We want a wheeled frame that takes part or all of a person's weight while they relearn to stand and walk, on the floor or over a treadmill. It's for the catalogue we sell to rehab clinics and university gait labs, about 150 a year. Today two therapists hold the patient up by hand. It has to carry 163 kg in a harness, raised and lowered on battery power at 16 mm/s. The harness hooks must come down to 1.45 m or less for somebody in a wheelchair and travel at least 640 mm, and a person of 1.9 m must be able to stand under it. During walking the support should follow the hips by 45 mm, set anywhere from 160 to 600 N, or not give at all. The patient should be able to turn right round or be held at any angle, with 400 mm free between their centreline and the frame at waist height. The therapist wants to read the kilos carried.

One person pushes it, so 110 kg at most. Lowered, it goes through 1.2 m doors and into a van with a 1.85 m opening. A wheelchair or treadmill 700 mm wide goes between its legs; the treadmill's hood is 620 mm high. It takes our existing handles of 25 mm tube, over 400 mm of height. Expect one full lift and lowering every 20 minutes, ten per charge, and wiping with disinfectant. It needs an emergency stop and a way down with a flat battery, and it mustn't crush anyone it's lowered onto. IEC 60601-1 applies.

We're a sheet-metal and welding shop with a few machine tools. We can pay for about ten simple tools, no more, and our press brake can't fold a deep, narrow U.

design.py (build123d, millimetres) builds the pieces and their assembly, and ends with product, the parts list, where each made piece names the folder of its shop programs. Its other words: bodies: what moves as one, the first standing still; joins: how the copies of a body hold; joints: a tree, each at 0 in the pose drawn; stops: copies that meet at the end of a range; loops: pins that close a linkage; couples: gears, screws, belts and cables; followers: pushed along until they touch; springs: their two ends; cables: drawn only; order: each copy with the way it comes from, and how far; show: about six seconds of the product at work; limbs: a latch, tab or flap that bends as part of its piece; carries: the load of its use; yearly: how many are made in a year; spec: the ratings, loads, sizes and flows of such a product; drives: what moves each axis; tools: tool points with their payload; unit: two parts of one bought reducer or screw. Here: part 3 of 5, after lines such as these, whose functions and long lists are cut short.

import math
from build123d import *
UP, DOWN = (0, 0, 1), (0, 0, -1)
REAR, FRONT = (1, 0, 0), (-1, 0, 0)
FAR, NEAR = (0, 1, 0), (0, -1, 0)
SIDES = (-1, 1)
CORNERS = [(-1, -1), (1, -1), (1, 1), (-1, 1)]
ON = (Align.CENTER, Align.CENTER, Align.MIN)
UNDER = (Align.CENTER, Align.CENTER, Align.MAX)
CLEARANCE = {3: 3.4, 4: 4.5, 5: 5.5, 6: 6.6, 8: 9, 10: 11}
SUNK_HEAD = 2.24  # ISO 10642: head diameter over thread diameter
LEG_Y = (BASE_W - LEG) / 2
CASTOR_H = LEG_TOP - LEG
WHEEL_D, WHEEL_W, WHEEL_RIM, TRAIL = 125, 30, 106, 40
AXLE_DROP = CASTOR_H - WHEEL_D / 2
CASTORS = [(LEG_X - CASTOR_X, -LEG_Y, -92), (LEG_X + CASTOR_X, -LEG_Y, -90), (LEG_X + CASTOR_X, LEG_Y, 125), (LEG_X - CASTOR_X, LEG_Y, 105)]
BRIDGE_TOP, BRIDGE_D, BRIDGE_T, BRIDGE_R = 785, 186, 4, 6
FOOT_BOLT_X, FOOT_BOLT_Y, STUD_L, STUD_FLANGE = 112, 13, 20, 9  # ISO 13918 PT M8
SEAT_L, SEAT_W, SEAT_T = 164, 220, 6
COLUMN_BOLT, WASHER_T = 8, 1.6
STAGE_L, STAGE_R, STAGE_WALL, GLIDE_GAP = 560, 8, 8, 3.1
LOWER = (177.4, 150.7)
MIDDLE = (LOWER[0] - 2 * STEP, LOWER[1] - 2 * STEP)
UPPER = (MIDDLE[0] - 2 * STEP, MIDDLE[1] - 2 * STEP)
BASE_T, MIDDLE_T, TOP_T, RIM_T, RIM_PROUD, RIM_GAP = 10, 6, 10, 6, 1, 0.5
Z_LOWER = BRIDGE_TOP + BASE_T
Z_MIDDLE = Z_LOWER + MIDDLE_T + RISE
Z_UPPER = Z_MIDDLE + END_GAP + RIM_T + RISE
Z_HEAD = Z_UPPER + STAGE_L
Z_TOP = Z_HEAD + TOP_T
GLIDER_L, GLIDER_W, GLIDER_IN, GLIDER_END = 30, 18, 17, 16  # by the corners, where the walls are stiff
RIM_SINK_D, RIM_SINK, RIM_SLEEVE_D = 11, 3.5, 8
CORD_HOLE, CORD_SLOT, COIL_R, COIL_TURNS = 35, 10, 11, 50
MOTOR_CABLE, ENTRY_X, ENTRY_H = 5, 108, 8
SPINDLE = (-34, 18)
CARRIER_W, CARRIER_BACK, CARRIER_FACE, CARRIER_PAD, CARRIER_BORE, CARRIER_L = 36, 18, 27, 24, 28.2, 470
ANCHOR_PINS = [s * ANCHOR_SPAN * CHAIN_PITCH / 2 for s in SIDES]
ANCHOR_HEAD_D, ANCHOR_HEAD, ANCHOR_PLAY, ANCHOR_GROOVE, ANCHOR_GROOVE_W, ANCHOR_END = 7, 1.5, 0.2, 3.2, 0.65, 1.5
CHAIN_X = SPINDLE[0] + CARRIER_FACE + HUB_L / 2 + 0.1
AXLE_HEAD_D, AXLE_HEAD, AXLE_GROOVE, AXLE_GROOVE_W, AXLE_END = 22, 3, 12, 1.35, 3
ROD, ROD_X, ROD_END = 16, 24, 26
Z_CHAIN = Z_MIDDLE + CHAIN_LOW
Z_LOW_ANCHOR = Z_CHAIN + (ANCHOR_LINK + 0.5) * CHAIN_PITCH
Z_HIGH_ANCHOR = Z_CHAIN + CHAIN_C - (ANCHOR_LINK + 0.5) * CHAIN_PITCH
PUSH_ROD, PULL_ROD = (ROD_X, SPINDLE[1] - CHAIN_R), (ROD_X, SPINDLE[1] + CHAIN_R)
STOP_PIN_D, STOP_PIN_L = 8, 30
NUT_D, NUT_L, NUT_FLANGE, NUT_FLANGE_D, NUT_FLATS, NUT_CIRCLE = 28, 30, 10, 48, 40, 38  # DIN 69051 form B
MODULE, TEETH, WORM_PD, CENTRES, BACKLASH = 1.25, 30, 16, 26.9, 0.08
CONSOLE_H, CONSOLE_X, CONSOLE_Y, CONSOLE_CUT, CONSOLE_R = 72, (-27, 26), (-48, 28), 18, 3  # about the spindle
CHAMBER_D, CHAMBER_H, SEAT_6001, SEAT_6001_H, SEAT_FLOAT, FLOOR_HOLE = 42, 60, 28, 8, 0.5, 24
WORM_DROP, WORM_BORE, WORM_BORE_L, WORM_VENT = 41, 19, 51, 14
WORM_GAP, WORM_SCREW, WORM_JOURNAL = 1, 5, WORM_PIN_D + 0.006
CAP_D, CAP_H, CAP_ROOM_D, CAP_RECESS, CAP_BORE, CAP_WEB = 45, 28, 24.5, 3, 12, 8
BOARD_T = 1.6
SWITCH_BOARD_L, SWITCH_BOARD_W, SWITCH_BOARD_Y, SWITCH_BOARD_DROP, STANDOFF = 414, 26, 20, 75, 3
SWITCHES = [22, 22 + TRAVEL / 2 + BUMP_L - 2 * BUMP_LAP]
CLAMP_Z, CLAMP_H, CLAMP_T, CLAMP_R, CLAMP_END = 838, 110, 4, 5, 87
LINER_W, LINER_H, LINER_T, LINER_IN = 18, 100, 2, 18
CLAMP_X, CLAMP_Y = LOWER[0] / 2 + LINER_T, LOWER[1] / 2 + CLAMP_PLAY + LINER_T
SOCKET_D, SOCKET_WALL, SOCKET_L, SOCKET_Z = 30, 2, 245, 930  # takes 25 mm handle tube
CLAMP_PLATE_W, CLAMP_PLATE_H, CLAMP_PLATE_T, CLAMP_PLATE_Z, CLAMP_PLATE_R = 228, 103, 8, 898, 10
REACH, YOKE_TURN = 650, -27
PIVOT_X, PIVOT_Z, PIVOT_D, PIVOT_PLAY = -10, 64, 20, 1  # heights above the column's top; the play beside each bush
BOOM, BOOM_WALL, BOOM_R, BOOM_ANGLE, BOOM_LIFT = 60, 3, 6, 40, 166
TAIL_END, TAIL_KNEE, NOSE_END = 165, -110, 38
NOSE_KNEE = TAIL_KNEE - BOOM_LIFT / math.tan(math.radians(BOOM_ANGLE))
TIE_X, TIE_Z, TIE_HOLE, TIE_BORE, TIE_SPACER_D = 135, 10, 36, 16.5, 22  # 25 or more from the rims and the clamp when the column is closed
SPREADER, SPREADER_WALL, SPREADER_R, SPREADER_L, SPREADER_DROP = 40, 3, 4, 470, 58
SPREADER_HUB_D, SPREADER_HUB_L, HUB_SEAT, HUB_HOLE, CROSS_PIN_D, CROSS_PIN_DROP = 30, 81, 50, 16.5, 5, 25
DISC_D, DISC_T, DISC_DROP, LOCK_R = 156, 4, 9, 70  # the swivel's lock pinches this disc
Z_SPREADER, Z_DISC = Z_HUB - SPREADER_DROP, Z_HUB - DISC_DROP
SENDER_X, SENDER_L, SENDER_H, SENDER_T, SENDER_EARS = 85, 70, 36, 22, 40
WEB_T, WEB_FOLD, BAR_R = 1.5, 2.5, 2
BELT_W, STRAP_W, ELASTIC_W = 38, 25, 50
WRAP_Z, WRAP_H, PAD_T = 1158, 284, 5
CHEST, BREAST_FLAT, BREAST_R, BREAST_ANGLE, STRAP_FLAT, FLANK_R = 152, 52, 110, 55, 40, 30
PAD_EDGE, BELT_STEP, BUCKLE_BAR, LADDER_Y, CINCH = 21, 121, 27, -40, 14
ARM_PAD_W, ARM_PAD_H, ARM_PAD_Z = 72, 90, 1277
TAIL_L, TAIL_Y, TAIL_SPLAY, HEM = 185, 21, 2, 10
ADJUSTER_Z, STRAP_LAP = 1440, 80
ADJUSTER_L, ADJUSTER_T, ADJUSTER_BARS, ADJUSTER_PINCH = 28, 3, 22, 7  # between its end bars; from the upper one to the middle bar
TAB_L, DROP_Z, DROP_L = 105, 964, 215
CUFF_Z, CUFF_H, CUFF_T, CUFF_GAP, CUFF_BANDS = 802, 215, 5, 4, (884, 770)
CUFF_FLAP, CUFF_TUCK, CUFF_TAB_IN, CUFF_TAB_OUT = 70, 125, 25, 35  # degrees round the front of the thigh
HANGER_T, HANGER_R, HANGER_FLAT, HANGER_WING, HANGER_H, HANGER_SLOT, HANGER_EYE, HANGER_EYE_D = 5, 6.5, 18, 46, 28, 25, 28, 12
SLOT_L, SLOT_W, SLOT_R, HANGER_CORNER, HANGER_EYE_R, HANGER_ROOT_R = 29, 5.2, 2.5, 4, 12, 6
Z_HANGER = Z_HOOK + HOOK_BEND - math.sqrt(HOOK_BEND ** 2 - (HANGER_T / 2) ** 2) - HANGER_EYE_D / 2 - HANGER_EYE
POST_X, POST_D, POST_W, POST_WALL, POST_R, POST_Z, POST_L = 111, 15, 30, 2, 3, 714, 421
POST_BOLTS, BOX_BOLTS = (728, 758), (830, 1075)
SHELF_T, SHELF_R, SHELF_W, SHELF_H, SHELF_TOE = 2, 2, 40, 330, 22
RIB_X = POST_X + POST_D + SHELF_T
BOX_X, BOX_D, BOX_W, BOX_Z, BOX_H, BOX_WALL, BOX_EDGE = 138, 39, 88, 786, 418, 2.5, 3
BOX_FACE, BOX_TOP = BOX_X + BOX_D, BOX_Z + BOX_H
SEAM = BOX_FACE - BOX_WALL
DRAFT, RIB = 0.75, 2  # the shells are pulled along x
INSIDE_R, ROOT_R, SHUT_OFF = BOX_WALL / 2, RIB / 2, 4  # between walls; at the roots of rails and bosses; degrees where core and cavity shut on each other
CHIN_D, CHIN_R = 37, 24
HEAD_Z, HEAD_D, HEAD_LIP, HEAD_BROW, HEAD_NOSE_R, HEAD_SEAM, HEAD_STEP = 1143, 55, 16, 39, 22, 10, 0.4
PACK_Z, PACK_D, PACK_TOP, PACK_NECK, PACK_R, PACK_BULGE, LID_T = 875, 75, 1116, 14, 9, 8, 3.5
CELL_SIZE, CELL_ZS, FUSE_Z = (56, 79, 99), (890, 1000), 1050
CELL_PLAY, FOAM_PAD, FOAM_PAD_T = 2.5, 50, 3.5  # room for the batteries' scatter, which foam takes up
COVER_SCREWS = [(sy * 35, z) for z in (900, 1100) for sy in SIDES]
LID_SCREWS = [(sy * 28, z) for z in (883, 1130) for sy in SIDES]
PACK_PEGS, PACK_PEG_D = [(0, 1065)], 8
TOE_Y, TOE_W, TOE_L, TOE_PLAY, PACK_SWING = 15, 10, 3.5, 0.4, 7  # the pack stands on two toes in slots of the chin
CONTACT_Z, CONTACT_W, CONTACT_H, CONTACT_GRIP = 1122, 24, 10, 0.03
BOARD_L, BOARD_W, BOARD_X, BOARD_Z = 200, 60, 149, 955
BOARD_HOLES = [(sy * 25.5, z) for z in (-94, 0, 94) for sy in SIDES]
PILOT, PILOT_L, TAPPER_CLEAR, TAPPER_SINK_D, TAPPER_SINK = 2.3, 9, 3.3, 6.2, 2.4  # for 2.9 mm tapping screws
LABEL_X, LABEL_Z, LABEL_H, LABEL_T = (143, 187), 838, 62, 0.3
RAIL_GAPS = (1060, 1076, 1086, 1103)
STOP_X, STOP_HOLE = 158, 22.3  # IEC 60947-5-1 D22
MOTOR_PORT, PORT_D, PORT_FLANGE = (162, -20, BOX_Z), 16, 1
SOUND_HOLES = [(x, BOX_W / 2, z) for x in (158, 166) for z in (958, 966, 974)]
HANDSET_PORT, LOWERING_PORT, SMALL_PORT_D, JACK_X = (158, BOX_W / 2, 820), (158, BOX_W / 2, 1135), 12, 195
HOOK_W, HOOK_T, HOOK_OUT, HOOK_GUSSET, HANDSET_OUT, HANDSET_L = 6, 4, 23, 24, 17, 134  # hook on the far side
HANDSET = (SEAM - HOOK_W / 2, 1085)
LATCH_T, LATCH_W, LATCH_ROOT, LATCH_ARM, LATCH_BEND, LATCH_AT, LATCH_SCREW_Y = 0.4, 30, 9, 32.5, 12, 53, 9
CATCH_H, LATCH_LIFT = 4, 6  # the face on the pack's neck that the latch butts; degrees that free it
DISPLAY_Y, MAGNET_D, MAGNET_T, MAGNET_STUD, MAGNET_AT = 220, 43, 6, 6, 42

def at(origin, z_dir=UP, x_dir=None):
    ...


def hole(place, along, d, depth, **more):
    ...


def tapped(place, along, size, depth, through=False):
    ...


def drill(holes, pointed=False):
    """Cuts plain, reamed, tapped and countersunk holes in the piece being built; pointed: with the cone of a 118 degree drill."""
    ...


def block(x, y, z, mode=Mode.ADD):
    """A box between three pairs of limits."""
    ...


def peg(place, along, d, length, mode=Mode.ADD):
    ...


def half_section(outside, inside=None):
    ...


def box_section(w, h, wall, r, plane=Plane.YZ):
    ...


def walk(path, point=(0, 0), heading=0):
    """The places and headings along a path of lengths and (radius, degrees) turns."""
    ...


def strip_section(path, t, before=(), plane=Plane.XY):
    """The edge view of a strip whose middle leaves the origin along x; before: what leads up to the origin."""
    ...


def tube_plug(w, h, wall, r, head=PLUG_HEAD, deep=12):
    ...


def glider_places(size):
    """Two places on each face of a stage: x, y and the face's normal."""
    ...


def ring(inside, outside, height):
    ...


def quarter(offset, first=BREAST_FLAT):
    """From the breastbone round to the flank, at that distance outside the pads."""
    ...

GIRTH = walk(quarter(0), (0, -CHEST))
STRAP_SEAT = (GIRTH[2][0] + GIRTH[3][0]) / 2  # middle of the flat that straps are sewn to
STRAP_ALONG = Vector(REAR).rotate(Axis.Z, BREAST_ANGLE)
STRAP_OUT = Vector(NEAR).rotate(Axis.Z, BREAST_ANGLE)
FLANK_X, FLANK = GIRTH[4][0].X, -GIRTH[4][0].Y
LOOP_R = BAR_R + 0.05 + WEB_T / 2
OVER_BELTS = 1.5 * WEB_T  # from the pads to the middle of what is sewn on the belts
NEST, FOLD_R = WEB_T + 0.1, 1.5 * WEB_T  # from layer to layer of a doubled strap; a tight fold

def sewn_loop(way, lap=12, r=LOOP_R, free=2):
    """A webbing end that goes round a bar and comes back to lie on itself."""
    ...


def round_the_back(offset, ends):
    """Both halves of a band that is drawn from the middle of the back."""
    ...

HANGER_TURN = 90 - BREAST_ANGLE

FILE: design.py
HANGER_BEND = (HANGER_R + HANGER_T / 2, HANGER_TURN)
HANGER_SLOT_AT = walk([HANGER_FLAT, HANGER_BEND, HANGER_SLOT])[-1][0]
STRAP_PLANE = STRAP_SEAT.dot(STRAP_OUT) + OVER_BELTS
HOOK_X = (STRAP_PLANE - WEB_T / 2 - 0.05 - HANGER_T / 2 + HANGER_SLOT_AT.X * STRAP_OUT.Y) / STRAP_OUT.X + HANGER_SLOT_AT.Y
STRAP_FOOT = STRAP_SEAT + STRAP_OUT * OVER_BELTS + Vector(0, 0, WRAP_Z + WRAP_H / 2 - STRAP_LAP / 2)
STRAP_RUN = STRAP_ALONG * (Vector(HOOK_X - HANGER_SLOT_AT.Y, -HANGER_SLOT_AT.X) - STRAP_FOOT).dot(STRAP_ALONG) + Vector(0, 0, Z_HANGER - STRAP_FOOT.Z)
STRAP_SLANT = STRAP_RUN.get_angle(Vector(UP))
ADJUSTER_AT = (ADJUSTER_Z - STRAP_FOOT.Z) / STRAP_RUN.normalized().Z
WEAVE_R = (ADJUSTER_T + NEST) / 2
CUFF_LAYERS, CUFF_SPAN = CUFF_T + 2 * WEB_T, 1 + math.sin(math.radians(BREAST_ANGLE))
CUFF_R = (GIRTH[2][0].X - CUFF_GAP + CUFF_LAYERS) / CUFF_SPAN
CUFF_BACK_R = CUFF_R - CUFF_LAYERS / CUFF_SPAN
CUFF_INSEAM = -sum((GIRTH[2][0] - STRAP_OUT * r).Y for r in (CUFF_R, CUFF_BACK_R))
UNDER_FLAP = -CUFF_T - WEB_T / 2


def round_the_thigh(offset, flap=CUFF_FLAP):
    """From the outside of the thigh forward to the flap's end; and the rest, which comes round behind and is tucked under the flap."""
    side = [FLANK, (FLANK_R + offset, 90 - BREAST_ANGLE), STRAP_FLAT]
    rest = side + [(CUFF_BACK_R + offset, 90 + BREAST_ANGLE), CUFF_INSEAM, (CUFF_R - CUFF_LAYERS + offset, CUFF_TUCK)]
    return side + [(CUFF_R + offset, flap)], rest[::-1]


def tangent(span, reach):
    """Slope and length of the webbing between two bars; reach: the sum of its radii there, or their difference if it passes both on one side."""
    return math.degrees(math.asin(reach / span)), math.sqrt(span ** 2 - reach ** 2)


def reeved_strap():
    """Up behind the adjuster's lower bar, over its middle bar, behind its upper bar and through the hanger; then back inside itself, and sewn round the middle bar.
    The load draws that bar against the upper one, which pinches both layers."""
    (low, rise), (high, fall) = [tangent(span, WEAVE_R + LOOP_R + NEST) for span in (ADJUSTER_BARS - ADJUSTER_PINCH, ADJUSTER_PINCH)]
    back, home = tangent(ADJUSTER_PINCH, WEAVE_R + 2 * NEST - LOOP_R)
    lower_bar = STRAP_LAP / 2 + ADJUSTER_AT - ADJUSTER_BARS / 2
    up = [lower_bar, (WEAVE_R, low), rise, (LOOP_R + NEST, -low - high), fall, (WEAVE_R, high), STRAP_RUN.length - SLOT_W / 2 - ADJUSTER_AT - ADJUSTER_BARS / 2]
    up += sewn_loop(-1, 0, (HANGER_T + NEST) / 2, 16)[:-1]
    return up + [walk(up)[-1][0].X - lower_bar - ADJUSTER_BARS, (WEAVE_R + NEST, -high), fall, (LOOP_R, 180 + high - back), home, (WEAVE_R + 2 * NEST, back), STRAP_LAP / 2]


def sleeve_half(angle=20):
    """From the middle belt up a step, onto the lap of a strap or a tab."""
    ramp = (WEB_T - 2 * WEB_FOLD * (1 - math.cos(math.radians(angle)))) / math.sin(math.radians(angle))
    path = [WRAP_H / 2 - STRAP_LAP - 8, (WEB_FOLD, angle), ramp, (WEB_FOLD, -angle)]
    return path + [WRAP_H / 2 - walk(path)[-1][0].X]


HEMMED = sewn_loop(-1, HEM, FOLD_R)
FOLD_SHIFT = math.pi * FOLD_R / math.sqrt(2)  # how far a diagonal fold carries the belt on, and down
THROUGH_LOCK = [FLANK - LADDER_Y - CINCH] + sewn_loop(-1, TAIL_Y - BELT_W / 2 - FOLD_SHIFT - LADDER_Y - CINCH + walk(sewn_loop(-1)[:-1])[-1][0].X)
BELT_TAIL = [2, (30, -TAIL_SPLAY), TAIL_L] + HEMMED

# Each band: its path from the origin, what leads up to the origin, its thickness and its width.
BANDS = {
    "front_pad": (quarter(-PAD_T / 2, BREAST_FLAT - 1) + [FLANK + PAD_EDGE], [], PAD_T, WRAP_H),
    "back_pad": (quarter(-PAD_T / 2)[:3], quarter(-PAD_T / 2)[2::-1], PAD_T, WRAP_H),
    "facing": (quarter(OVER_BELTS, 3)[:2], [], WEB_T, WRAP_H),
    "front_belt": (quarter(WEB_T / 2, BREAST_FLAT - BUCKLE_BAR) + [FLANK + LADDER_Y] + sewn_loop(-1), sewn_loop(-1)[::-1], WEB_T, BELT_W),
    "back_belt": (*round_the_back(WEB_T / 2, THROUGH_LOCK), WEB_T, BELT_W),
    "elastic_band": (*round_the_back(WEB_T / 2, [FLANK]), WEB_T, ELASTIC_W),
    "overhead_strap": (reeved_strap(), [], WEB_T, STRAP_W),
    "strap_sleeve": (sleeve_half(), sleeve_half()[::-1], WEB_T, BELT_W),
    "buckle_tab": ([TAB_L] + sewn_loop(1), [], WEB_T, BELT_W),
    "drop_strap": ([DROP_L] + sewn_loop(1, DROP_L - HEM) + HEMMED, [], WEB_T, BELT_W),
    "thigh_cuff": (*round_the_thigh(-CUFF_T / 2), CUFF_T, CUFF_H),
    "cuff_band": (*round_the_thigh(WEB_T / 2), WEB_T, ELASTIC_W),
    "cuff_tab": ([(CUFF_R + UNDER_FLAP, CUFF_TAB_IN + CUFF_TAB_OUT)], [], WEB_T, CUFF_BANDS[0] - CUFF_BANDS[1] + ELASTIC_W),
}


def band(name):
    path, before, t, width = BANDS[name]
    with BuildPart() as cloth:
        extrude(strip_section(path, t, before), width / 2, both=True)
    return cloth.part


def make_front_pad():
    return band("front_pad")


def make_back_pad():
    return band("back_pad")


def make_facing():
    return band("facing")


def make_front_belt():
    return band("front_belt")


def belt_tail():
    """The belt arrives along x, falls over in a diagonal fold toward y, and hangs down."""
    half = BELT_W / 2
    with BuildPart() as fold:
        with BuildLine():
            Helix(2 * math.pi * FOLD_R, math.pi * FOLD_R, FOLD_R, lefthand=True)
        with BuildSketch(Plane.XZ), Locations((FOLD_R, 0)):
            Rectangle(WEB_T, BELT_W * math.sqrt(2))
        sweep(is_frenet=True)
    with BuildPart() as tail:
        for y, shift in ((0, 0), (2 * FOLD_R, FOLD_SHIFT)):
            with BuildSketch(Plane.XZ.offset(WEB_T / 2 - y)), Locations((shift, -shift)):
                Polygon((0, half), (0, -half), (BELT_W, -half), align=None)
            extrude(amount=WEB_T, dir=FAR)
        add(fold.part.moved(at((half, FOLD_R, 0), (1, 0, -1), NEAR)))
        extrude(strip_section(BELT_TAIL, WEB_T, plane=Plane((FOLD_SHIFT, 2 * FOLD_R, -half - FOLD_SHIFT), DOWN, FRONT)), BELT_W, dir=REAR)
    return tail.part


def make_back_belt():
    """One length of webbing: each end runs through a ladder lock and hangs free, to be pulled tight."""
    path = BANDS["back_belt"][0]
    with BuildPart() as belt:
        extrude(strip_section(path, WEB_T), BELT_W / 2, both=True)
        add(belt_tail().moved(Location(*walk(path)[-1])))
        mirror(about=Plane.YZ)
    return belt.part


def make_elastic_band():
    return band("elastic_band")


def make_overhead_strap():
    return band("overhead_strap")


def make_buckle_tab():
    return band("buckle_tab")


def make_drop_strap():
    """Sewn to the cuff; its free end runs through the buckle's plug, which grips like a ladder lock."""
    return band("drop_strap")


def make_thigh_cuff():
    return band("thigh_cuff")


def make_cuff_band():
    """Loop tape, all round the cuff."""
    return band("cuff_band")


def make_cuff_tab():
    """Hook tape under the cuff's flap; it holds anywhere on the bands, which sets the girth."""
    return band("cuff_tab")


def make_arm_pad():
    with BuildPart() as pad:
        with BuildSketch():
            RectangleRounded(ARM_PAD_H, ARM_PAD_W, 14)
        extrude(amount=PAD_T)
    return pad.part


def make_strap_sleeve():
    """Carries the load down the wrap: it is box-stitched through the overhead strap, the buckle tab and the belts, so that the pads bear none."""
    return band("strap_sleeve")


def hanger_eye():
    """The tab between the wings, flared where it leaves them."""
    with BuildSketch() as eye:
        with Locations((0, HANGER_H / 2)):
            Rectangle(2 * (HANGER_EYE_R + HANGER_ROOT_R), HANGER_ROOT_R, align=(Align.CENTER, Align.MIN))
        with Locations(*[(s * (HANGER_EYE_R + HANGER_ROOT_R), HANGER_H / 2 + HANGER_ROOT_R) for s in SIDES]):
            Circle(HANGER_ROOT_R, mode=Mode.SUBTRACT)
        with Locations((0, HANGER_EYE)):
            Rectangle(2 * HANGER_EYE_R, HANGER_EYE, align=(Align.CENTER, Align.MAX))
            Circle(HANGER_EYE_R)
            Circle(HANGER_EYE_D / 2, mode=Mode.SUBTRACT)
    return eye.sketch


def make_belt_hanger():
    """A plate with an eye for the hook and two wings, each turned toward its strap."""
    wing = [HANGER_FLAT, HANGER_BEND, HANGER_WING]
    with BuildPart() as hanger:
        extrude(strip_section(wing, HANGER_T), HANGER_H / 2, both=True)
        fillet(hanger.edges().filter_by(lambda e: abs(e.length - HANGER_T) < 0.01 and e.center().X > HANGER_WING), HANGER_CORNER)
        with BuildSketch(Plane(HANGER_SLOT_AT, Vector(REAR).rotate(Axis.Z, HANGER_TURN), Vector(NEAR).rotate(Axis.Z, HANGER_TURN))):
            RectangleRounded(SLOT_L, SLOT_W, SLOT_R, rotation=STRAP_SLANT)
        extrude(amount=HANGER_T, both=True, mode=Mode.SUBTRACT)
        mirror(about=Plane.YZ)
        extrude(Plane.XZ * hanger_eye(), HANGER_T / 2, both=True)
    return hanger.part


SPREADER_HOLES = [hole((0, 0, SPREADER / 2), DOWN, SPREADER_HUB_D, SPREADER)] + [hole((s * HOOK_X, 0, SPREADER / 2), DOWN, CLEARANCE[10], SPREADER) for s in SIDES] + [
    tapped((SENDER_X + s * SENDER_EARS, -SPREADER / 2, 0), FAR, 3, SPREADER_WALL, True) for s in SIDES]


def make_spreader():
    with BuildPart() as spreader:
        extrude(box_section(SPREADER, SPREADER, SPREADER_WALL, SPREADER_R), SPREADER_L / 2, both=True)
        drill(SPREADER_HOLES)
    return spreader.part


def make_spreader_plug():
    return tube_plug(SPREADER, SPREADER, SPREADER_WALL, SPREADER_R)


BAR_Z = WEB_T / 2 + LOOP_R


def buckle_frame(x0, x1, bars):
    """Two rails beside the webbing, and the round bars that it goes about."""
    for s in SIDES:
        block((x0, x1), (s * (BELT_W / 2 + 0.5), s * (BELT_W / 2 + 3.5)), (0, 7))
    for x in bars:
        peg((x, -BELT_W / 2 - 1, BAR_Z), FAR, 2 * BAR_R, BELT_W + 2)


def ladder_frame(x0, bars):
    """With a lip behind its last bar, which nips the free end against the standing one."""
    buckle_frame(x0, bars[-1] + 16, bars)
    with BuildSketch(Plane.XY.offset(WEB_T + NEST)) as lip, Locations((bars[-1] + 14, 0)):
        RectangleRounded(9, BELT_W + 7, 4)
    extrude(lip.sketch, 3.9)


def make_buckle_socket():
    with BuildPart() as socket:
        with BuildSketch():
            with Locations((-5, 0)):
                RectangleRounded(34, BELT_W + 7, 2)
            with Locations((-5, BELT_W / 2 + 7), (-5, -BELT_W / 2 - 7)):
                Circle(12, mode=Mode.SUBTRACT)
        extrude(amount=10)
        chamfer(socket.edges().group_by(Axis.Z)[-1], 1)
        block((-18, 12), (-19, 19), (2, 8), Mode.SUBTRACT)
        buckle_frame(-BUCKLE_BAR - 4, -20, [-BUCKLE_BAR])
    return socket.part


def make_buckle_plug():
    with BuildPart() as plug:
        block((12, 22), (-BELT_W / 2 - 3.5, BELT_W / 2 + 3.5), (0, 9))
        ladder_frame(20, [BUCKLE_BAR])
        with BuildSketch(Plane.XY.offset(2.2)):
            Rectangle(28, 5)
            for s in SIDES:
                Polygon((12, s * 15.5), (12, s * 18.8), (2, s * 18.8), (2, s * 21.5), (-7, s * 20.5), (-15, s * 15), (-15, s * 12), (-4, s * 15.5), align=None)
        extrude(amount=5.6, dir=UP)
    return plug.part


def make_ladder_lock():
    with BuildPart() as lock:
        ladder_frame(-4, [0, CINCH])
    return lock.part


def make_strap_adjuster():
    with BuildPart() as adjuster:
        with BuildSketch():
            RectangleRounded(ADJUSTER_L, STRAP_W + 10, 6)
            Rectangle(ADJUSTER_BARS, STRAP_W + 1, mode=Mode.SUBTRACT)
        extrude(amount=ADJUSTER_T / 2, both=True)
        for s in SIDES:
            peg((s * ADJUSTER_BARS / 2, -STRAP_W / 2 - 0.5, 0), FAR, ADJUSTER_T, STRAP_W + 1)
        peg((ADJUSTER_BARS / 2 - ADJUSTER_PINCH, -STRAP_W / 2 - 3, 0), FAR, 2 * BAR_R, STRAP_W + 6)
    return adjuster.part


# ---------------------------------------------------------------- control box

POST_HOLES = [hole((POST_D / 2, 0, z - POST_Z), FRONT, CLEARANCE[size], POST_D) for size, zs in ((6, POST_BOLTS), (5, BOX_BOLTS)) for z in zs] + [
    hole((-POST_D / 2, 0, z - POST_Z), REAR, 11, POST_WALL + 4) for z in BOX_BOLTS]  # these screws' heads pass the front wall
SHELF_PATH = [SHELF_H - SHELF_R, (SHELF_R + SHELF_T / 2, 90), SHELF_TOE]
LATCH_PATH = [LATCH_ROOT, (2.5, LATCH_BEND), LATCH_ARM]
HEAD_SLOPE = math.degrees(math.atan2(HEAD_LIP, HEAD_D))
HEAD_UNDER = Plane((BOX_FACE, 0, HEAD_Z), Vector(REAR).rotate(Axis.Y, -HEAD_SLOPE), Vector(DOWN).rotate(Axis.Y, -HEAD_SLOPE))
BROW = Vector(BOX_FACE + HEAD_D - SEAM, 0, HEAD_Z + HEAD_BROW - BOX_TOP)  # the sloping top of the head
HEAD_FACE = Plane(Vector(SEAM, 0, BOX_TOP) + BROW / 2, FAR, BROW.cross(Vector(FAR)))
LATCH_SCREWS = [HEAD_UNDER.location * Location((LATCH_AT - LATCH_ROOT / 2, s * LATCH_SCREW_Y, 0)) for s in SIDES]
BOX_AT = Vector(BOX_X, 0, BOX_Z)  # origin of the box's four mouldings
FOIL_W, FOIL_L, FOIL_CORNER, FOIL_TAIL = 72, 52, 13, (0, 6, 0)
PACK_BACK, PACK_FACE = BOX_FACE + LID_T, BOX_FACE + PACK_D
CELL_FRONT = PACK_BACK + CELL_PLAY + CELL_SIZE[0]


def make_post():
    with BuildPart() as post:
        extrude(box_section(POST_D, POST_W, POST_WALL, POST_R, Plane.XY), POST_L)
        drill(POST_HOLES)
    return post.part


def make_post_plug():
    return tube_plug(POST_D, POST_W, POST_WALL, POST_R, 2, 8)


def make_post_spacer():
    return ring(CLEARANCE[6], 18, POST_X - BRIDGE_D / 2)


def make_box_shelf():
    with BuildPart() as shelf:
        extrude(strip_section(SHELF_PATH, SHELF_T), SHELF_W / 2, both=True)
        drill([hole((BOX_Z + SHELF_H - z, SHELF_T / 2, 0), NEAR, CLEARANCE[5], SHELF_T) for z in BOX_BOLTS])
    return shelf.part


def lean(x, mouth=SEAM):
    """How far a shell's wall has drawn in at x."""
    return abs(x - mouth) * math.tan(math.radians(DRAFT))


def on_shell(place, out):
    """On the drafted wall that faces that way; z points outward."""
    x = place[0]
    return at(Vector(place) - Vector(out) * lean(x), Vector(out) + Vector(math.copysign(lean(SEAM + 1), x - SEAM), 0))


def plan_view(mouth, end, r, inset, bulge=0):
    """A shell from above: full width at its mouth, drafted toward its rounded end."""
    face = end - math.copysign(inset, end - mouth)
    x, y = face - bulge, BOX_W / 2 - inset
    with BuildSketch() as view:
        with BuildLine():
            sides = Polyline((x, y - lean(x, mouth)), (mouth, y), (mouth, -y), (x, lean(x, mouth) - y))
            if bulge:
                ThreePointArc(sides @ 1, (face, 0), sides @ 0)
            else:
                Line(sides @ 1, sides @ 0)
        make_face()
        fillet(view.vertices().filter_by(lambda v: abs(v.X - x) < 0.01), r - inset)
    return view.sketch


def shell_body(side, inset, *plans):
    """What lies within a side view, and within each plan between its two heights."""
    with BuildSketch(Plane.XZ) as view:
        Polygon(*side, align=None)
        if inset:
            offset(amount=-inset, kind=Kind.INTERSECTION)
    with BuildPart() as body:
        for plan, z0, z1 in plans:
            extrude(plan.moved(Location((0, 0, z0))), z1 - z0, dir=UP)
        extrude(view.sketch, BOX_W, both=True, mode=Mode.INTERSECT)
    return body.part


def rims_of(part, *faces):
    """The outer edges of the flat faces nearest to those points, but for the edges at the mouth."""
    found = [min(part.faces().filter_by(GeomType.PLANE), key=lambda f: f.distance_to(p)) for p in faces]
    return [e for f in found for e in f.edges() if e.bounding_box().size.X > 0.01 or e.center().X > BOX_FACE + 25 or e.center().X < BOX_X + 1]


def shell_room(body, mouth):
    """The room inside a shell, rounded at all its edges but those of the mouth."""
    with BuildPart() as room:
        add(body(BOX_WALL))
        fillet(room.edges().filter_by(lambda e: abs(e.center().X - mouth) > 0.01), INSIDE_R)
    return room.part


def roots_on(part, x):
    """Where ribs and bosses stand on the wall at x."""
    wall = min(part.faces().filter_by(Axis.X), key=lambda f: abs(f.center().X - x))
    return [e for wire in wall.inner_wires() for e in wire.edges()]


def rib(root, tip, y, z, mode=Mode.ADD):
    """A drafted wall between limits in y and z, from x = root to x = tip."""
    with BuildSketch(Plane((root, sum(y) / 2, sum(z) / 2), FAR, (tip - root, 0, 0))) as foot:
        Rectangle(abs(y[1] - y[0]), abs(z[1] - z[0]))
    extrude(foot.sketch, abs(tip - root), taper=DRAFT, mode=mode)


def boss(root, tip, y, z, d):
    with Locations(at((root, y, z), (tip - root, 0, 0))):
        Cone(d / 2 + lean(tip, root), d / 2, abs(tip - root), align=ON)


def wells(places, floor, mouth, d):
    """Drafted holes that pins of the mould's outer half leave."""
    with BuildPart() as holes:
        for y, z in places:
            boss(mouth, floor, y, z, d)
    return holes.part


def cover_wells():
    return wells(COVER_SCREWS, BOARD_X + BOX_WALL, BOX_FACE + 1, TAPPER_SINK_D)


def lid_wells():
    return wells(LID_SCREWS[:2], PACK_BACK + PILOT_L, PACK_FACE, 4)


def toe_slots():
    """Tongues of the core form them and shut on the cavity, so they widen toward the mouth."""
    tip = PACK_BACK + TOE_PLAY
    with BuildPart() as slots:
        with BuildSketch(Plane.YZ.offset(tip)), Locations(*[(s * TOE_Y, PACK_Z) for s in SIDES]):
            Rectangle(TOE_W + 2 * TOE_PLAY, 2 * BOX_WALL, align=(Align.CENTER, Align.MAX))
        extrude(amount=tip - SEAM + 1, dir=FRONT, taper=-SHUT_OFF)
    return slots.part


def about_box(part):
    """The mouldings are drawn where they stand, and then brought to their common origin."""
    with BuildPart() as piece:
        add(part.moved(Location(-BOX_AT)))
    return piece.part


def port(place, d, depth=BOX_WALL + 1):
    return hole(tuple(place.position - BOX_AT), tuple(-place.z_axis.direction), d, depth)


STOP_AT, JACK_AT = on_shell((STOP_X, 0, BOX_TOP), UP), on_shell((JACK_X, 0, BOX_Z), DOWN)
SOCKETS_AT, LOWERING_AT = [on_shell(MOTOR_PORT, DOWN), on_shell(HANDSET_PORT, FAR)], on_shell(LOWERING_PORT, FAR)
BACK_PORTS = [port(STOP_AT, STOP_HOLE), port(SOCKETS_AT[0], PORT_D + 0.2), *[port(place, SMALL_PORT_D + 0.2) for place in (SOCKETS_AT[1], LOWERING_AT)],
              *[port(on_shell(p, FAR), 4) for p in SOUND_HOLES]]
FRONT_PORTS = [port(JACK_AT, 8.2), port(HEAD_FACE.location * Location(FOIL_TAIL), 10), *[port(place, PILOT, 8) for place in LATCH_SCREWS]]


def back_body(inset=0):
    x0, x1 = BOX_X - 10, SEAM + 10
    side = [(x0, BOX_Z + lean(x0)), (x1, BOX_Z - lean(x1)), (x1, BOX_TOP + lean(x1)), (x0, BOX_TOP - lean(x0))]
    return shell_body(side, inset, (plan_view(SEAM, BOX_X, BOX_EDGE + 1, inset), BOX_Z - 1, BOX_TOP + 1))


def back_moulding():
    floor, spine = BOX_X + BOX_WALL, (BOX_Z + 6, *RAIL_GAPS, BOX_Z + SHELF_H)
    posts = COVER_SCREWS + [(y, BOARD_Z + z) for y, z in BOARD_HOLES]
    with BuildPart() as back:
        add(back_body())
        fillet(rims_of(back.part, (STOP_X, 0, BOX_Z), (STOP_X, 0, BOX_TOP)), BOX_EDGE)
        add(shell_room(back_body, SEAM), mode=Mode.SUBTRACT)
        for s in SIDES:  # two rails, broken into lugs at the top, and two bosses bear on the shelf
            for length in zip(spine[::2], spine[1::2]):
                rib(BOX_X, RIB_X, (s * SHELF_W / 2, s * (SHELF_W / 2 - RIB)), length)
        for z in BOX_BOLTS:
            boss(BOX_X, RIB_X, 0, z, 10.5)
        for y, z in posts:
            boss(floor, BOARD_X, y, z, 6)
        fillet(roots_on(back.part, BOX_X) + roots_on(back.part, floor), ROOT_R)
        rib(SEAM, SEAM - HOOK_W, (BOX_W / 2 - 2, BOX_W / 2 + HOOK_OUT), (HANDSET[1] - HOOK_T, HANDSET[1]))  # hook for the handset, its tip and its gusset
        rib(SEAM, SEAM - HOOK_W, (BOX_W / 2 + HOOK_OUT - BOX_WALL, BOX_W / 2 + HOOK_OUT), (HANDSET[1] - HOOK_T, HANDSET[1] + 3))
        with BuildSketch(Plane.YZ.offset(SEAM)), Locations((BOX_W / 2, HANDSET[1])):
            Polygon((-2, -1), (HANDSET_OUT - 3, -1), (0, HOOK_GUSSET), (-2, HOOK_GUSSET), align=None)
        extrude(amount=BOX_WALL, dir=FRONT)
        drill([hole((BOARD_X, y, z), FRONT, PILOT, PILOT_L) for y, z in posts])
        drill([hole((RIB_X, 0, z), REAR, 6, 10.5) for z in BOX_BOLTS])
    return about_box(back.part)


def make_box_back():
    with BuildPart() as back:
        add(back_moulding())
        drill(BACK_PORTS)
    return back.part


def front_body(inset=0):
    """The wall behind the battery, with the chin below it and the head above."""
    x0, chin, nose = SEAM - 10, BOX_FACE + CHIN_D + 10, BOX_FACE + HEAD_D + 10
    side = [(x0, BOX_Z - lean(x0)), (chin, BOX_Z + lean(chin)), (chin, PACK_Z - lean(chin, BOX_FACE)), (BOX_FACE, PACK_Z), (BOX_FACE, HEAD_Z), (nose, HEAD_Z + (nose - BOX_FACE) * HEAD_LIP / HEAD_D),
            *[(x, BOX_TOP + (x - SEAM) * BROW.Z / BROW.X) for x in (nose, x0)]]
    return shell_body(side, inset, (plan_view(SEAM, chin - 10, CHIN_R, inset), BOX_Z - 1, BOARD_Z), (plan_view(SEAM, nose - 10, HEAD_NOSE_R, inset), BOARD_Z, BOX_TOP + 5))


def front_moulding():
    with BuildPart() as pads:  # for the latch's screws
        for s in SIDES:
            rib(BOX_FACE + HEAD_D, BOX_FACE + 41, (s * LATCH_SCREW_Y - 3, s * LATCH_SCREW_Y + 3), (HEAD_Z, HEAD_Z + HEAD_LIP + 5))
        add(front_body(BOX_WALL / 2), mode=Mode.INTERSECT)
    with BuildPart() as seam:  # the head's lower edge is set in
        with BuildSketch(Plane.XZ), Locations((BOX_FACE, HEAD_Z)):
            Polygon((0, -1), (2 * HEAD_D, -1), (2 * HEAD_D, 2 * HEAD_LIP + HEAD_SEAM), (0, HEAD_SEAM), align=None)
        extrude(amount=BOX_W, both=True)
        extrude(plan_view(SEAM, BOX_FACE + HEAD_D, HEAD_NOSE_R, HEAD_STEP), BOX_TOP, dir=UP, mode=Mode.SUBTRACT)
    with BuildPart() as front:
        add(front_body())
        fillet(rims_of(front.part, (JACK_X, 0, BOX_Z), HEAD_FACE.origin), BOX_EDGE)
        add(shell_room(front_body, SEAM), mode=Mode.SUBTRACT)
        add(seam.part, mode=Mode.SUBTRACT)
        fillet(front.edges().filter_by(Axis.Y).sort_by_distance(HEAD_UNDER.origin)[0], INSIDE_R)  # root of the head
        add(pads.part)
        for s in SIDES:  # lips that find the back's walls
            rib(SEAM, SEAM - 2.5, (s * (BOX_W / 2 - BOX_WALL - 0.15), s * (BOX_W / 2 - BOX_WALL - 1.65)), (PACK_Z + 5, HEAD_Z - 5))
        for y, z in PACK_PEGS:
            boss(BOX_FACE, PACK_BACK - 0.5, y, z, PACK_PEG_D)
        block((SEAM, BOX_FACE), (-CONTACT_W / 2, CONTACT_W / 2), (CONTACT_Z - CONTACT_H / 2, CONTACT_Z + CONTACT_H / 2), Mode.SUBTRACT)
        for y, z in COVER_SCREWS:
            boss(SEAM, BOARD_X, y, z, TAPPER_SINK_D + 3)
        add(cover_wells(), mode=Mode.SUBTRACT)
        add(toe_slots(), mode=Mode.SUBTRACT)
        drill([hole((BOARD_X, y, z), REAR, TAPPER_CLEAR, BOX_WALL) for y, z in COVER_SCREWS])
    return about_box(front.part)


def make_box_front():
    with BuildPart() as front:
        add(front_moulding())
        drill(FRONT_PORTS)
    return front.part


def case_body(inset=0):
    x0, x1, neck, top = PACK_BACK - 10, PACK_FACE + 6, BOX_FACE + PACK_NECK, HEAD_Z - 1
    catch = neck - CATCH_H * math.tan(math.radians(HEAD_SLOPE + LATCH_BEND))  # square to the latch, which neither rides up nor jams on it
    side = [(x0, PACK_Z - 2), (x1, PACK_Z + 15.5), (x1, PACK_TOP - 5), (neck + 7, PACK_TOP), (neck + 2, PACK_TOP + 2.5), (neck, PACK_TOP + 8),
            (neck, top - lean(catch, PACK_BACK) - CATCH_H), (catch, top - lean(catch, PACK_BACK)), (x0, top + lean(x0, PACK_BACK))]
    return shell_body(side, inset, (plan_view(PACK_BACK, PACK_FACE, PACK_R, inset, PACK_BULGE), PACK_Z - 5, HEAD_Z))


def make_battery_case():
    ledge_tip, cell_y = CELL_FRONT - 34, CELL_SIZE[1] / 2
    with BuildPart() as inside:
        for s in SIDES:
            for z in (CELL_ZS[1] - RIB, *[z + CELL_SIZE[2] + CELL_PLAY for z in CELL_ZS]):  # ledges between and over the batteries
                rib(PACK_FACE, ledge_tip, (s * (cell_y - 7), s * BOX_W / 2), (z - 0.15, z + RIB + 0.15))
            rib(CELL_FRONT + 4, ledge_tip, (s * 15 - 1, s * 15 + 1), (PACK_Z, CELL_ZS[0]))  # under them
            rib(PACK_FACE, CELL_FRONT, (s * 21, s * (21 + RIB)), (PACK_Z, PACK_TOP - 22))  # and before them
            rib(PACK_FACE, CELL_FRONT + 1, (s * 11.1, s * (11.1 + RIB)), (FUSE_Z - 10, FUSE_Z + 10))  # seat of the fuse holder
            for y in (-7, 7):
                rib(PACK_FACE, CELL_FRONT + 1, (y - 2.5, y + 2.5), (FUSE_Z + s * 15.1, FUSE_Z + s * (15.1 + RIB)))
            rib(PACK_FACE, CELL_FRONT + 8.2, (s * 4, s * (4 + RIB)), (FUSE_Z - 10, FUSE_Z + 10))
        for y, z in LID_SCREWS:
            boss(CELL_FRONT, PACK_BACK, y, z, 6.5)
        add(case_body(BOX_WALL / 2), mode=Mode.INTERSECT)
    with BuildPart() as case:
        add(case_body())
        fillet(case.edges().filter_by(Axis.Y).sort_by_distance((BOX_FACE + PACK_NECK + 2, 0, PACK_TOP + 2.5))[0], BOX_EDGE)  # root of the neck
        fillet(rims_of(case.part, (CELL_FRONT - 20, 0, PACK_Z), (CELL_FRONT - 10, 0, PACK_TOP)), BOX_EDGE)
        add(shell_room(case_body, PACK_BACK), mode=Mode.SUBTRACT)
        add(inside.part)
        add(lid_wells(), mode=Mode.SUBTRACT)
        drill([hole((PACK_BACK, y, z), REAR, PILOT, PILOT_L) for y, z in LID_SCREWS])
    return about_box(case.part)


def make_battery_lid():
    with BuildPart() as lid:
        rib(PACK_BACK, BOX_FACE, (-BOX_W / 2, BOX_W / 2), (PACK_Z, HEAD_Z - 1))
        for s in SIDES:
            rib(PACK_BACK, BOX_FACE, (s * (TOE_Y - TOE_W / 2), s * (TOE_Y + TOE_W / 2)), (PACK_Z - TOE_L, PACK_Z + 2))
        rib(PACK_BACK + 1, BOX_FACE, (-CONTACT_W / 2 - lean(SEAM + LID_T + 1), CONTACT_W / 2 + lean(SEAM + LID_T + 1)),
            (CONTACT_Z - CONTACT_H / 2 - lean(SEAM + LID_T + 1), CONTACT_Z + CONTACT_H / 2 + lean(SEAM + LID_T + 1)), Mode.SUBTRACT)
        drill([hole((BOX_FACE, y, z), REAR, TAPPER_SINK_D, TAPPER_SINK) for y, z in LID_SCREWS])
        drill([hole((BOX_FACE, y, z), REAR, d, LID_T) for places, d in ((LID_SCREWS, TAPPER_CLEAR), (PACK_PEGS, PACK_PEG_D + 0.4)) for y, z in places])
    return about_box(lid.part)


def make_battery_latch():
    """A pawl: the pack's neck lifts it going in, and it drops behind the catch. A finger in the gap under the head lifts it again."""
    with BuildPart() as latch:
        extrude(strip_section(LATCH_PATH, LATCH_T), LATCH_W / 2, both=True)
        drill([hole((LATCH_ROOT / 2, LATCH_T / 2, s * LATCH_SCREW_Y), NEAR, TAPPER_CLEAR, LATCH_T) for s in SIDES])
    return latch.part


def make_control_board():
    with BuildPart() as board:
        with BuildSketch():
            RectangleRounded(BOARD_L, BOARD_W, 2)
            with Locations(*[(z, y) for y, z in BOARD_HOLES]):
                Circle(1.6, mode=Mode.SUBTRACT)
        extrude(amount=BOARD_T)
    return board.part


def make_battery():
    with BuildPart() as battery:
        Box(*CELL_SIZE, align=ON)
        fillet(battery.edges().filter_by(Axis.Z), 3)
        for s in SIDES:  # 4.8 mm tabs; plus is on the -y side
            block((10, 12), (s * 12 - 2.4, s * 12 + 2.4), (CELL_SIZE[2], CELL_SIZE[2] + 5))
            block((10, 18), (s * 12 - 2.4, s * 12 + 2.4), (CELL_SIZE[2] + 4.2, CELL_SIZE[2] + 5))
    return battery.part


def make_battery_pad():
    with BuildPart() as pad:
        Box(FOAM_PAD, FOAM_PAD, FOAM_PAD_T, align=ON)
    return pad.part


def make_pack_fuse():
    with BuildPart() as fuse:
        Box(8, 22, 30)
        fillet(fuse.edges().filter_by(Axis.X), 2)
    return fuse.part


def make_pack_socket():
    with BuildPart() as socket:
        block((0, LID_T), (-CONTACT_W / 2 - CONTACT_GRIP, CONTACT_W / 2 + CONTACT_GRIP), (-CONTACT_H / 2, CONTACT_H / 2))
        block((LID_T, LID_T + 1.5), (-CONTACT_W / 2 - 2, CONTACT_W / 2 + 2), (-CONTACT_H / 2, CONTACT_H / 2))
        for s in SIDES:
            block((0, 5), (s * 6 - 0.5, s * 6 + 0.5), (-3.2, 3.2), Mode.SUBTRACT)
    return socket.part


def make_pack_plug():
    with BuildPart() as plug:
        block((-BOX_WALL, 0), (-CONTACT_W / 2 - CONTACT_GRIP, CONTACT_W / 2 + CONTACT_GRIP), (-CONTACT_H / 2, CONTACT_H / 2))
        block((-BOX_WALL - 4, -BOX_WALL), (-CONTACT_W / 2 - 2, CONTACT_W / 2 + 2), (-CONTACT_H / 2 - 1, CONTACT_H / 2 + 1))
        for s in SIDES:
            block((0, 4.8), (s * 6 - 0.5, s * 6 + 0.5), (-3.1, 3.1))
    return plug.part


def make_stop_button():
    with BuildPart() as body:
        revolve(half_section([(9.5, -40), (9.5, -14), (11, -14), (11, 0), (14, 0), (14, 8), (13, 9)]), Axis.Z)
        for s in SIDES:
            block((-3, 3), (s * 5 - 0.4, s * 5 + 0.4), (-47, -40))
        peg((0, 0, 9), DOWN, 12.1, 6, Mode.SUBTRACT)
        peg((0, 0, 3), DOWN, 16, 6, Mode.SUBTRACT)
    return body.part


def make_stop_head():
    with BuildPart() as head:
        peg((0, 0, 13), UP, 30, 13)
        fillet(head.edges().group_by(Axis.Z)[-1], 2)
        peg((0, 0, 13), DOWN, 12, 10)
        peg((0, 0, 3), DOWN, 15.6, 2)
    return head.part


def make_stop_nut():
    return ring(22, 29, 6)


def make_lowering_button():
    with BuildPart() as body:
        revolve(half_section([(5, -22), (5, -12), (SMALL_PORT_D / 2, -12), (SMALL_PORT_D / 2, 0), (7.5, 0), (7.5, 2), (6.5, 3)]), Axis.Z)
        peg((0, 0, 3), DOWN, 8.1, 3, Mode.SUBTRACT)
        peg((0, 0, 0), DOWN, 9.5, 3, Mode.SUBTRACT)
    return body.part


def make_lowering_head():
    """Lies below its collar, so that it isn't pressed by chance."""
    with BuildPart() as head:
        peg((0, 0, 0), UP, 8, 2)
        peg((0, 0, 0), DOWN, 9.2, 1.5)
    return head.part


def make_key_foil():
    with BuildPart() as foil:
        with BuildSketch() as outline:
            Rectangle(FOIL_W, FOIL_L)
            chamfer(outline.vertices().group_by(Axis.Y)[0], FOIL_CORNER)
            fillet(outline.vertices(), 4)
        extrude(amount=0.8)
        with Locations((0, -5, 0.8)), GridLocations(22, 1, 2, 1):
            Cylinder(6, 0.6)
    return foil.part


def make_rating_plate():
    """Stuck across the seam of the box, which it seals; the origin is on that seam, and z points outward."""
    edge = [(x, -lean(SEAM + x)) for x in (LABEL_X[0] - SEAM, 0, LABEL_X[1] - SEAM)]
    with BuildPart() as plate:
        with BuildSketch(Plane.XZ):
            Polygon(*edge, *[(x, z + LABEL_T) for x, z in edge[::-1]], align=None)
        extrude(amount=LABEL_H / 2, both=True)
    return plate.part


def panel_socket(d):
    """The origin is on the wall's outer face; z points inward."""
    r = d / 2
    with BuildPart() as socket:
        revolve(half_section([(r + 1.5, -PORT_FLANGE), (r + 1.5, 0), (r, 0), (r, 10), (r - 0.5, 10), (r - 0.5, 18)]), Axis.Z)
        peg((0, 0, -PORT_FLANGE), UP, d - 3, 14, Mode.SUBTRACT)
        block((r - 2.5, r - 1), (-1, 1), (-PORT_FLANGE, 14))  # key
    return socket.part


def cable_plug(d):
    r = d / 2
    with BuildPart() as plug:
        ribs = [(x * d / PORT_D, z) for k in range(5) for x, z in ((3.4 + 0.7 * k, -36 + 5 * k), (3.7 + 0.7 * k, -33 + 5 * k), (2.8 + 0.6 * k, -33 + 5 * k), (2.8 + 0.6 * k, -31 + 5 * k))]
        revolve(half_section([*ribs, (r - 0.5, -11), (r, 0), (r - 1.5, 0), (r - 1.5, 13)]), Axis.Z)
        block((r - 2.6, r - 1), (-1.1, 1.1), (0, 13), Mode.SUBTRACT)
        block((0, r + 3), (-3, 3), (-5, -1))  # the lever of its catch
        block((r + 1.5, r + 3), (-3, 3), (-24, -1))
    return plug.part


def make_box_socket():
    return panel_socket(PORT_D)


def make_box_plug():
    return cable_plug(PORT_D)


def make_socket_nut():
    return hex_nut(PORT_D, 19, 3)


def make_handset_socket():
    """Smaller than the motor's, so that neither plug goes into the other's socket."""
    return panel_socket(SMALL_PORT_D)


def make_handset_plug():
    return cable_plug(SMALL_PORT_D)


def make_panel_nut():
    return hex_nut(SMALL_PORT_D, 15, 3)


def make_column_plug():
    """The angled cable entry; its tongue fills the slot of the base plate, and a lip stands behind the stage's wall."""
    with BuildPart() as plug:
        block((-STAGE_WALL - 2, 0.1), (0.1 - CORD_SLOT / 2, CORD_SLOT / 2 - 0.1), (0, BASE_T))
        block((-STAGE_WALL - 2, -STAGE_WALL - 0.1), (0.1 - CORD_SLOT / 2, CORD_SLOT / 2 - 0.1), (0, BASE_T + 4))
        block((0.1, ENTRY_X - LOWER[0] / 2), (-6, 6), (0, ENTRY_H))
        with Locations((ENTRY_X - LOWER[0] / 2, 0, -6)):
            Cylinder(7, 20, align=ON)
            Cone(3.5, 5.5, 12, align=UNDER)
        fillet(plug.edges().filter_by(GeomType.CIRCLE).sort_by(Axis.Z)[-1], 3)
        peg((-STAGE_WALL - 2, 0, ENTRY_H / 2), REAR, MOTOR_CABLE + 0.2, 27, Mode.SUBTRACT)
    return plug.part


def make_charge_jack():
    with BuildPart() as jack:
        revolve(half_section([(3.25, -13), (3.25, -8), (4, -8), (4, 0), (5, 0), (5, 2)]), Axis.Z)
        peg((0, 0, 2), DOWN, 5.6, 9, Mode.SUBTRACT)
        peg((0, 0, -7), UP, 2, 8)
    return jack.part


def make_jack_nut():
    return hex_nut(8, 11, 2)

def make_handset():
    """Hangs by its eye from the origin."""
    with BuildPart() as handset:
        with BuildSketch(Plane.XZ):
            with Locations((0, -10)):
                RectangleRounded(46, HANDSET_L - 10, 14, align=(Align.CENTER, Align.MAX))
        extrude(amount=10, both=True)
        fillet(handset.edges().group_by(Axis.Y)[-1], 5)
        with BuildSketch(Plane.XZ):
            with Locations((0, -5)):
                RectangleRounded(18, 18, 4)
                Rectangle(10, 10, mode=Mode.SUBTRACT)
        extrude(amount=2.5, both=True)
        for z in (-42, -69):
            peg((0, 9.7, z), FAR, 20, 1.3)
    return handset.part


# ---------------------------------------------------------------- fasteners
# Screws in the column and the swivel's lock, the load cells' bolts and the eye bolts go in with thread locker; all other nuts that carry load have nylon rings.

def hex_nut(d, flats, height, collar=0):
    with BuildPart() as nut:
        with BuildSketch():
            RegularPolygon(flats / 2, 6, major_radius=False)
        extrude(amount=height)
        if collar:
            with Locations((0, 0, height)):
                Cone(0.47 * flats, 0.4 * flats, collar, align=ON)
        Cylinder(d / 2, height + collar, align=ON, mode=Mode.SUBTRACT)
    return nut.part


def hex_bolt(d, length, flats, head):
    with BuildPart() as bolt:
        with BuildSketch():
            RegularPolygon(flats / 2, 6, major_radius=False)
        extrude(amount=head)
        Cylinder(d / 2, length, align=UNDER)
    return bolt.part


def socket_screw(d, length, head, key):
    """head: the half outline of its head."""
    with BuildPart() as screw:
        revolve(half_section([(d / 2, -length), *head]), Axis.Z)
        with BuildSketch(Plane.XY.offset(head[-1][1])):
            RegularPolygon(key / 2, 6, major_radius=False)
        extrude(amount=-0.4 * d, mode=Mode.SUBTRACT)
    return screw.part


def sunk_screw(d, length, key):
    return socket_screw(d, length, [(d / 2, (1 - SUNK_HEAD) * d / 2), (SUNK_HEAD * d / 2, 0)], key)


def cap_screw(d, length, head, key):
    return socket_screw(d, length, [(d / 2, 0), (head / 2, 0), (head / 2, d)], key)


def button_screw(d, length, head, key):
    return socket_screw(d, length, [(d / 2, 0), (head / 2, 0), (head / 2, 0.1 * d), (0.4 * head, 0.35 * d), (0.24 * head, 0.55 * d)], key)


def pan_screw(d, length, head, height):
    with BuildPart() as screw:
        Cylinder(head / 2, height, align=ON)
        fillet(screw.edges().group_by(Axis.Z)[-1], height / 2)
        Cylinder(d / 2, length, align=UNDER)
        for turn in (0, 90):
            with Locations(Location((0, 0, height), turn)):
                Box(0.5 * head, 0.12 * head, height, mode=Mode.SUBTRACT)
    return screw.part


def make_leg_stud():
    with BuildPart() as stud:
        revolve(half_section([(STUD_FLANGE / 2, 0), (STUD_FLANGE / 2, 1), (4, 1), (4, STUD_L - 0.8), (3.2, STUD_L)]), Axis.Z)
    return stud.part


def make_leg_nut():
    return hex_nut(8, 13, 6.8, 2.4)


def make_leg_washer():
    return ring(8.4, 16, WASHER_T)


def make_rim_sleeve():
    return ring(6.2, RIM_SLEEVE_D, RIM_T - RIM_SINK)


def make_cell_sleeve():
    return ring(10.5, 16, SPREADER - 2 * SPREADER_WALL)


def make_post_sleeve():
    return ring(CLEARANCE[6], 10, POST_D - 2 * POST_WALL)


def make_column_bolt():
    return hex_bolt(COLUMN_BOLT, 20, 13, 5.3)


def make_port_screw():
    return sunk_screw(6, 30, 4)


def make_rim_screw():
    return button_screw(6, 16, 10.5, 4)


def make_rod_screw():
    return sunk_screw(8, 25, 5)


def make_plate_screw():
    return sunk_screw(5, 20, 3)


def make_nut_screw():
    return cap_screw(5, 20, 8.5, 4)


def make_motor_screw():
    return cap_screw(5, 55, 8.5, 4)


def make_worm_screw():
    return socket_screw(4, 4, [(2, 0)], 2)


def make_board_screw():
    return pan_screw(3, 10, 5.6, 2.4)


def make_board_spacer():
    return ring(3.2, 6, STANDOFF)


def make_stop_pin():
    with BuildPart() as pin:
        Cylinder(STOP_PIN_D / 2, STOP_PIN_L, align=ON)
    return pin.part


def make_cross_pin():
    return ring(3, CROSS_PIN_D, SPREADER_HUB_D)


def e_clip(groove, outside, t, mouth):
    with BuildPart() as clip:
        add(ring(groove, outside, t))
        block((0, outside), (-mouth / 2, mouth / 2), (0, t), Mode.SUBTRACT)
    return clip.part


def make_axle_clip():
    return e_clip(AXLE_GROOVE, 23, 1.3, 10.4)


def make_anchor_clip():
    return e_clip(ANCHOR_GROOVE, 7, 0.6, 2.7)


def make_pivot_nut():
    return hex_nut(12, 18, 10.8, 3.6)


def make_pivot_washer():
    return ring(13, 24, 2.5)


def make_jaw_screw():
    return cap_screw(6, 20, 10, 5)


def make_swivel_nut():
    return hex_nut(16, 24, 14.8, 4.8)


def make_cell_bolt():
    return hex_bolt(10, 60, 16, 6.4)


def make_bolt_washer():
    return ring(10.5, 20, 2)


def make_sender_screw():
    return button_screw(3, 6, 5.7, 2)


def make_post_bolt():
    return button_screw(6, 45, 10.5, 4)


def make_box_screw():
    return button_screw(5, 12, 9.5, 3)


def make_box_insert():
    with BuildPart() as insert:
        Cylinder(3, 9.5, align=UNDER)
        Cylinder(2.5, 9.5, align=UNDER, mode=Mode.SUBTRACT)
    return insert.part


def make_case_screw():
    return pan_screw(2.9, 9.5, 5.5, 2.4)


def make_latch_screw():
    return pan_screw(2.9, 6.5, 5.5, 2.4)


# ---------------------------------------------------------------- where the copies stand

def on_column(points, z, way=UP):
    return [at((*p, z), way) for p in points]


def on_spindle(points):
    return [(SPINDLE[0] + x, SPINDLE[1] + y) for x, y in points]


def mirrored(v, sx, sy):
    """From the harness's front left corner to another."""
    return Vector(sx * v.X, -sy * v.Y, v.Z)


def on_strap_flat(point, along, sx, sy, flat=False):
    """In one of the harness's four corners: a band that runs along that way, or a flat piece whose z points outward."""
    d, out = mirrored(Vector(along), sx, sy), mirrored(STRAP_OUT, sx, sy)
    return SWIVEL * at(mirrored(point, sx, sy), out if flat else d.cross(out), d)


def strap_seat(offset, z):
    return STRAP_SEAT + STRAP_OUT * offset + Vector(0, 0, z)


def round_wrap(x, offset, z):
    """A band that starts on the chest, and its twin on the other side."""
    return [SWIVEL * Location((s * x, -CHEST - offset, z), (0, 90 - s * 90, 0)) for s in SIDES]


def on_thigh(s, offset, z):
    """A band that starts forward from the outside of a thigh."""
    return SWIVEL * at((s * (FLANK_X + offset), 0, z), (0, 0, -s), NEAR)


SWIVEL = Location((-REACH, 0, 0), YOKE_TURN)
CASTOR_AT = [Location((x, y, CASTOR_H), turn) for x, y, turn in CASTORS]
WHEEL_AT = [c * at((TRAIL, 0, -AXLE_DROP), FAR) for c in CASTOR_AT]
FOOT_BOLTS = [(sx * FOOT_BOLT_X, s * LEG_Y + sy * FOOT_BOLT_Y) for s in SIDES for sx, sy in CORNERS]
Z_SEAT, Z_NUT = BRIDGE_TOP - BRIDGE_T - SEAT_T, Z_MIDDLE + CARRIER_L + NUT_FLANGE
GLIDER_AT = [at((x, y, z + GLIDER_END), n, UP) for size, z in ((MIDDLE, Z_MIDDLE), (UPPER, Z_UPPER)) for x, y, n in glider_places(size)] + [
    at(Vector(x, y, z + STAGE_L - GLIDER_END) + Vector(n) * GLIDE_GAP, -Vector(n), UP) for size, z in ((MIDDLE, Z_LOWER), (UPPER, Z_MIDDLE)) for x, y, n in glider_places(size)]
FORK_AT = [at((*PUSH_ROD, Z_LOW_ANCHOR), DOWN, REAR), Location((*PULL_ROD, Z_HIGH_ANCHOR))]
ANCHOR_AT = [at(place.position + Vector(ROD / 2, 0, dz), REAR, UP) for place in FORK_AT for dz in ANCHOR_PINS]
CONSOLE_AT = Location((*SPINDLE, Z_HEAD))
SPINDLE_AT, Z_WEB = CONSOLE_AT * Location((0, 0, -CHAMBER_H - SEAT_6001_H), -90), CAP_RECESS + CAP_WEB - CAP_H
MOTOR_AT = CONSOLE_AT * at((CONSOLE_X[1], -CENTRES, -WORM_DROP), FRONT, UP)
ROTOR_AT = MOTOR_AT * Location((0, 0, 0), 90)  # a groove of the worm faces a tooth of the wheel
WORM_AT = ROTOR_AT * Location((0, 0, WORM_GAP))
GEAR_AT = CONSOLE_AT * Location((0, 0, -WORM_DROP), -90)
CHAIN_AT = at((CHAIN_X, SPINDLE[1], Z_CHAIN), REAR, FAR)
SWITCH_BOARD_AT = at((ROD_X + ROD / 2 + STANDOFF, SWITCH_BOARD_Y, Z_HEAD - SWITCH_BOARD_DROP), REAR, DOWN)
SWITCH_AT = [SWITCH_BOARD_AT * Location((x, 0, BOARD_T)) for x in SWITCHES]
SOCKET_X = CLAMP_END - SOCKET_L
LOCK_BOSS_Z = SOCKET_Z + SOCKET_D / 2
LINER_AT = [at((sx * LOWER[0] / 2, sy * (LOWER[1] / 2 - LINER_IN), CLAMP_PLATE_Z if sx > 0 else CLAMP_Z + CLAMP_H / 2), (sx, 0, 0), UP) for sx in SIDES for sy in SIDES] + [
    at((sx * (LOWER[0] / 2 - LINER_IN), sy * (CLAMP_Y - LINER_T), CLAMP_Z + CLAMP_H / 2), (0, sy, 0), UP) for sx, sy in CORNERS]
PIVOT_AT = Vector(PIVOT_X, 0, Z_TOP + PIVOT_Z)
TIE_AT, TRUNNION_AT = Vector(TIE_X, 0, Z_TOP + TIE_Z), Vector(TIE_X, 0, PIVOT_AT.Z)
LOCK_AXIS = Vector(-REACH - LOCK_R, 0, Z_DISC)
Z_NOSE = PIVOT_AT.Z + BOOM_LIFT
KNEES = [Location((TAIL_KNEE, 0, PIVOT_AT.Z)), Location((NOSE_KNEE, 0, Z_NOSE))]
BELT_ZS = [WRAP_Z + k * BELT_STEP for k in (1, 0, -1)]
BUCKLE_AT = [SWIVEL * at((0, -CHEST, z), NEAR, REAR) for z in BELT_ZS] + [on_strap_flat(strap_seat(WEB_T, DROP_Z), DOWN, *c, True) for c in CORNERS]
BOARD_AT = at((BOARD_X, 0, BOARD_Z), REAR, UP)
DISPLAY_AT = at((-BRIDGE_D / 2 - MAGNET_T, DISPLAY_Y, BRIDGE_TOP - 48), FRONT, NEAR)
PORT_AT = [place * Location((0, 0, 0), (0, 180, 0)) for place in SOCKETS_AT]
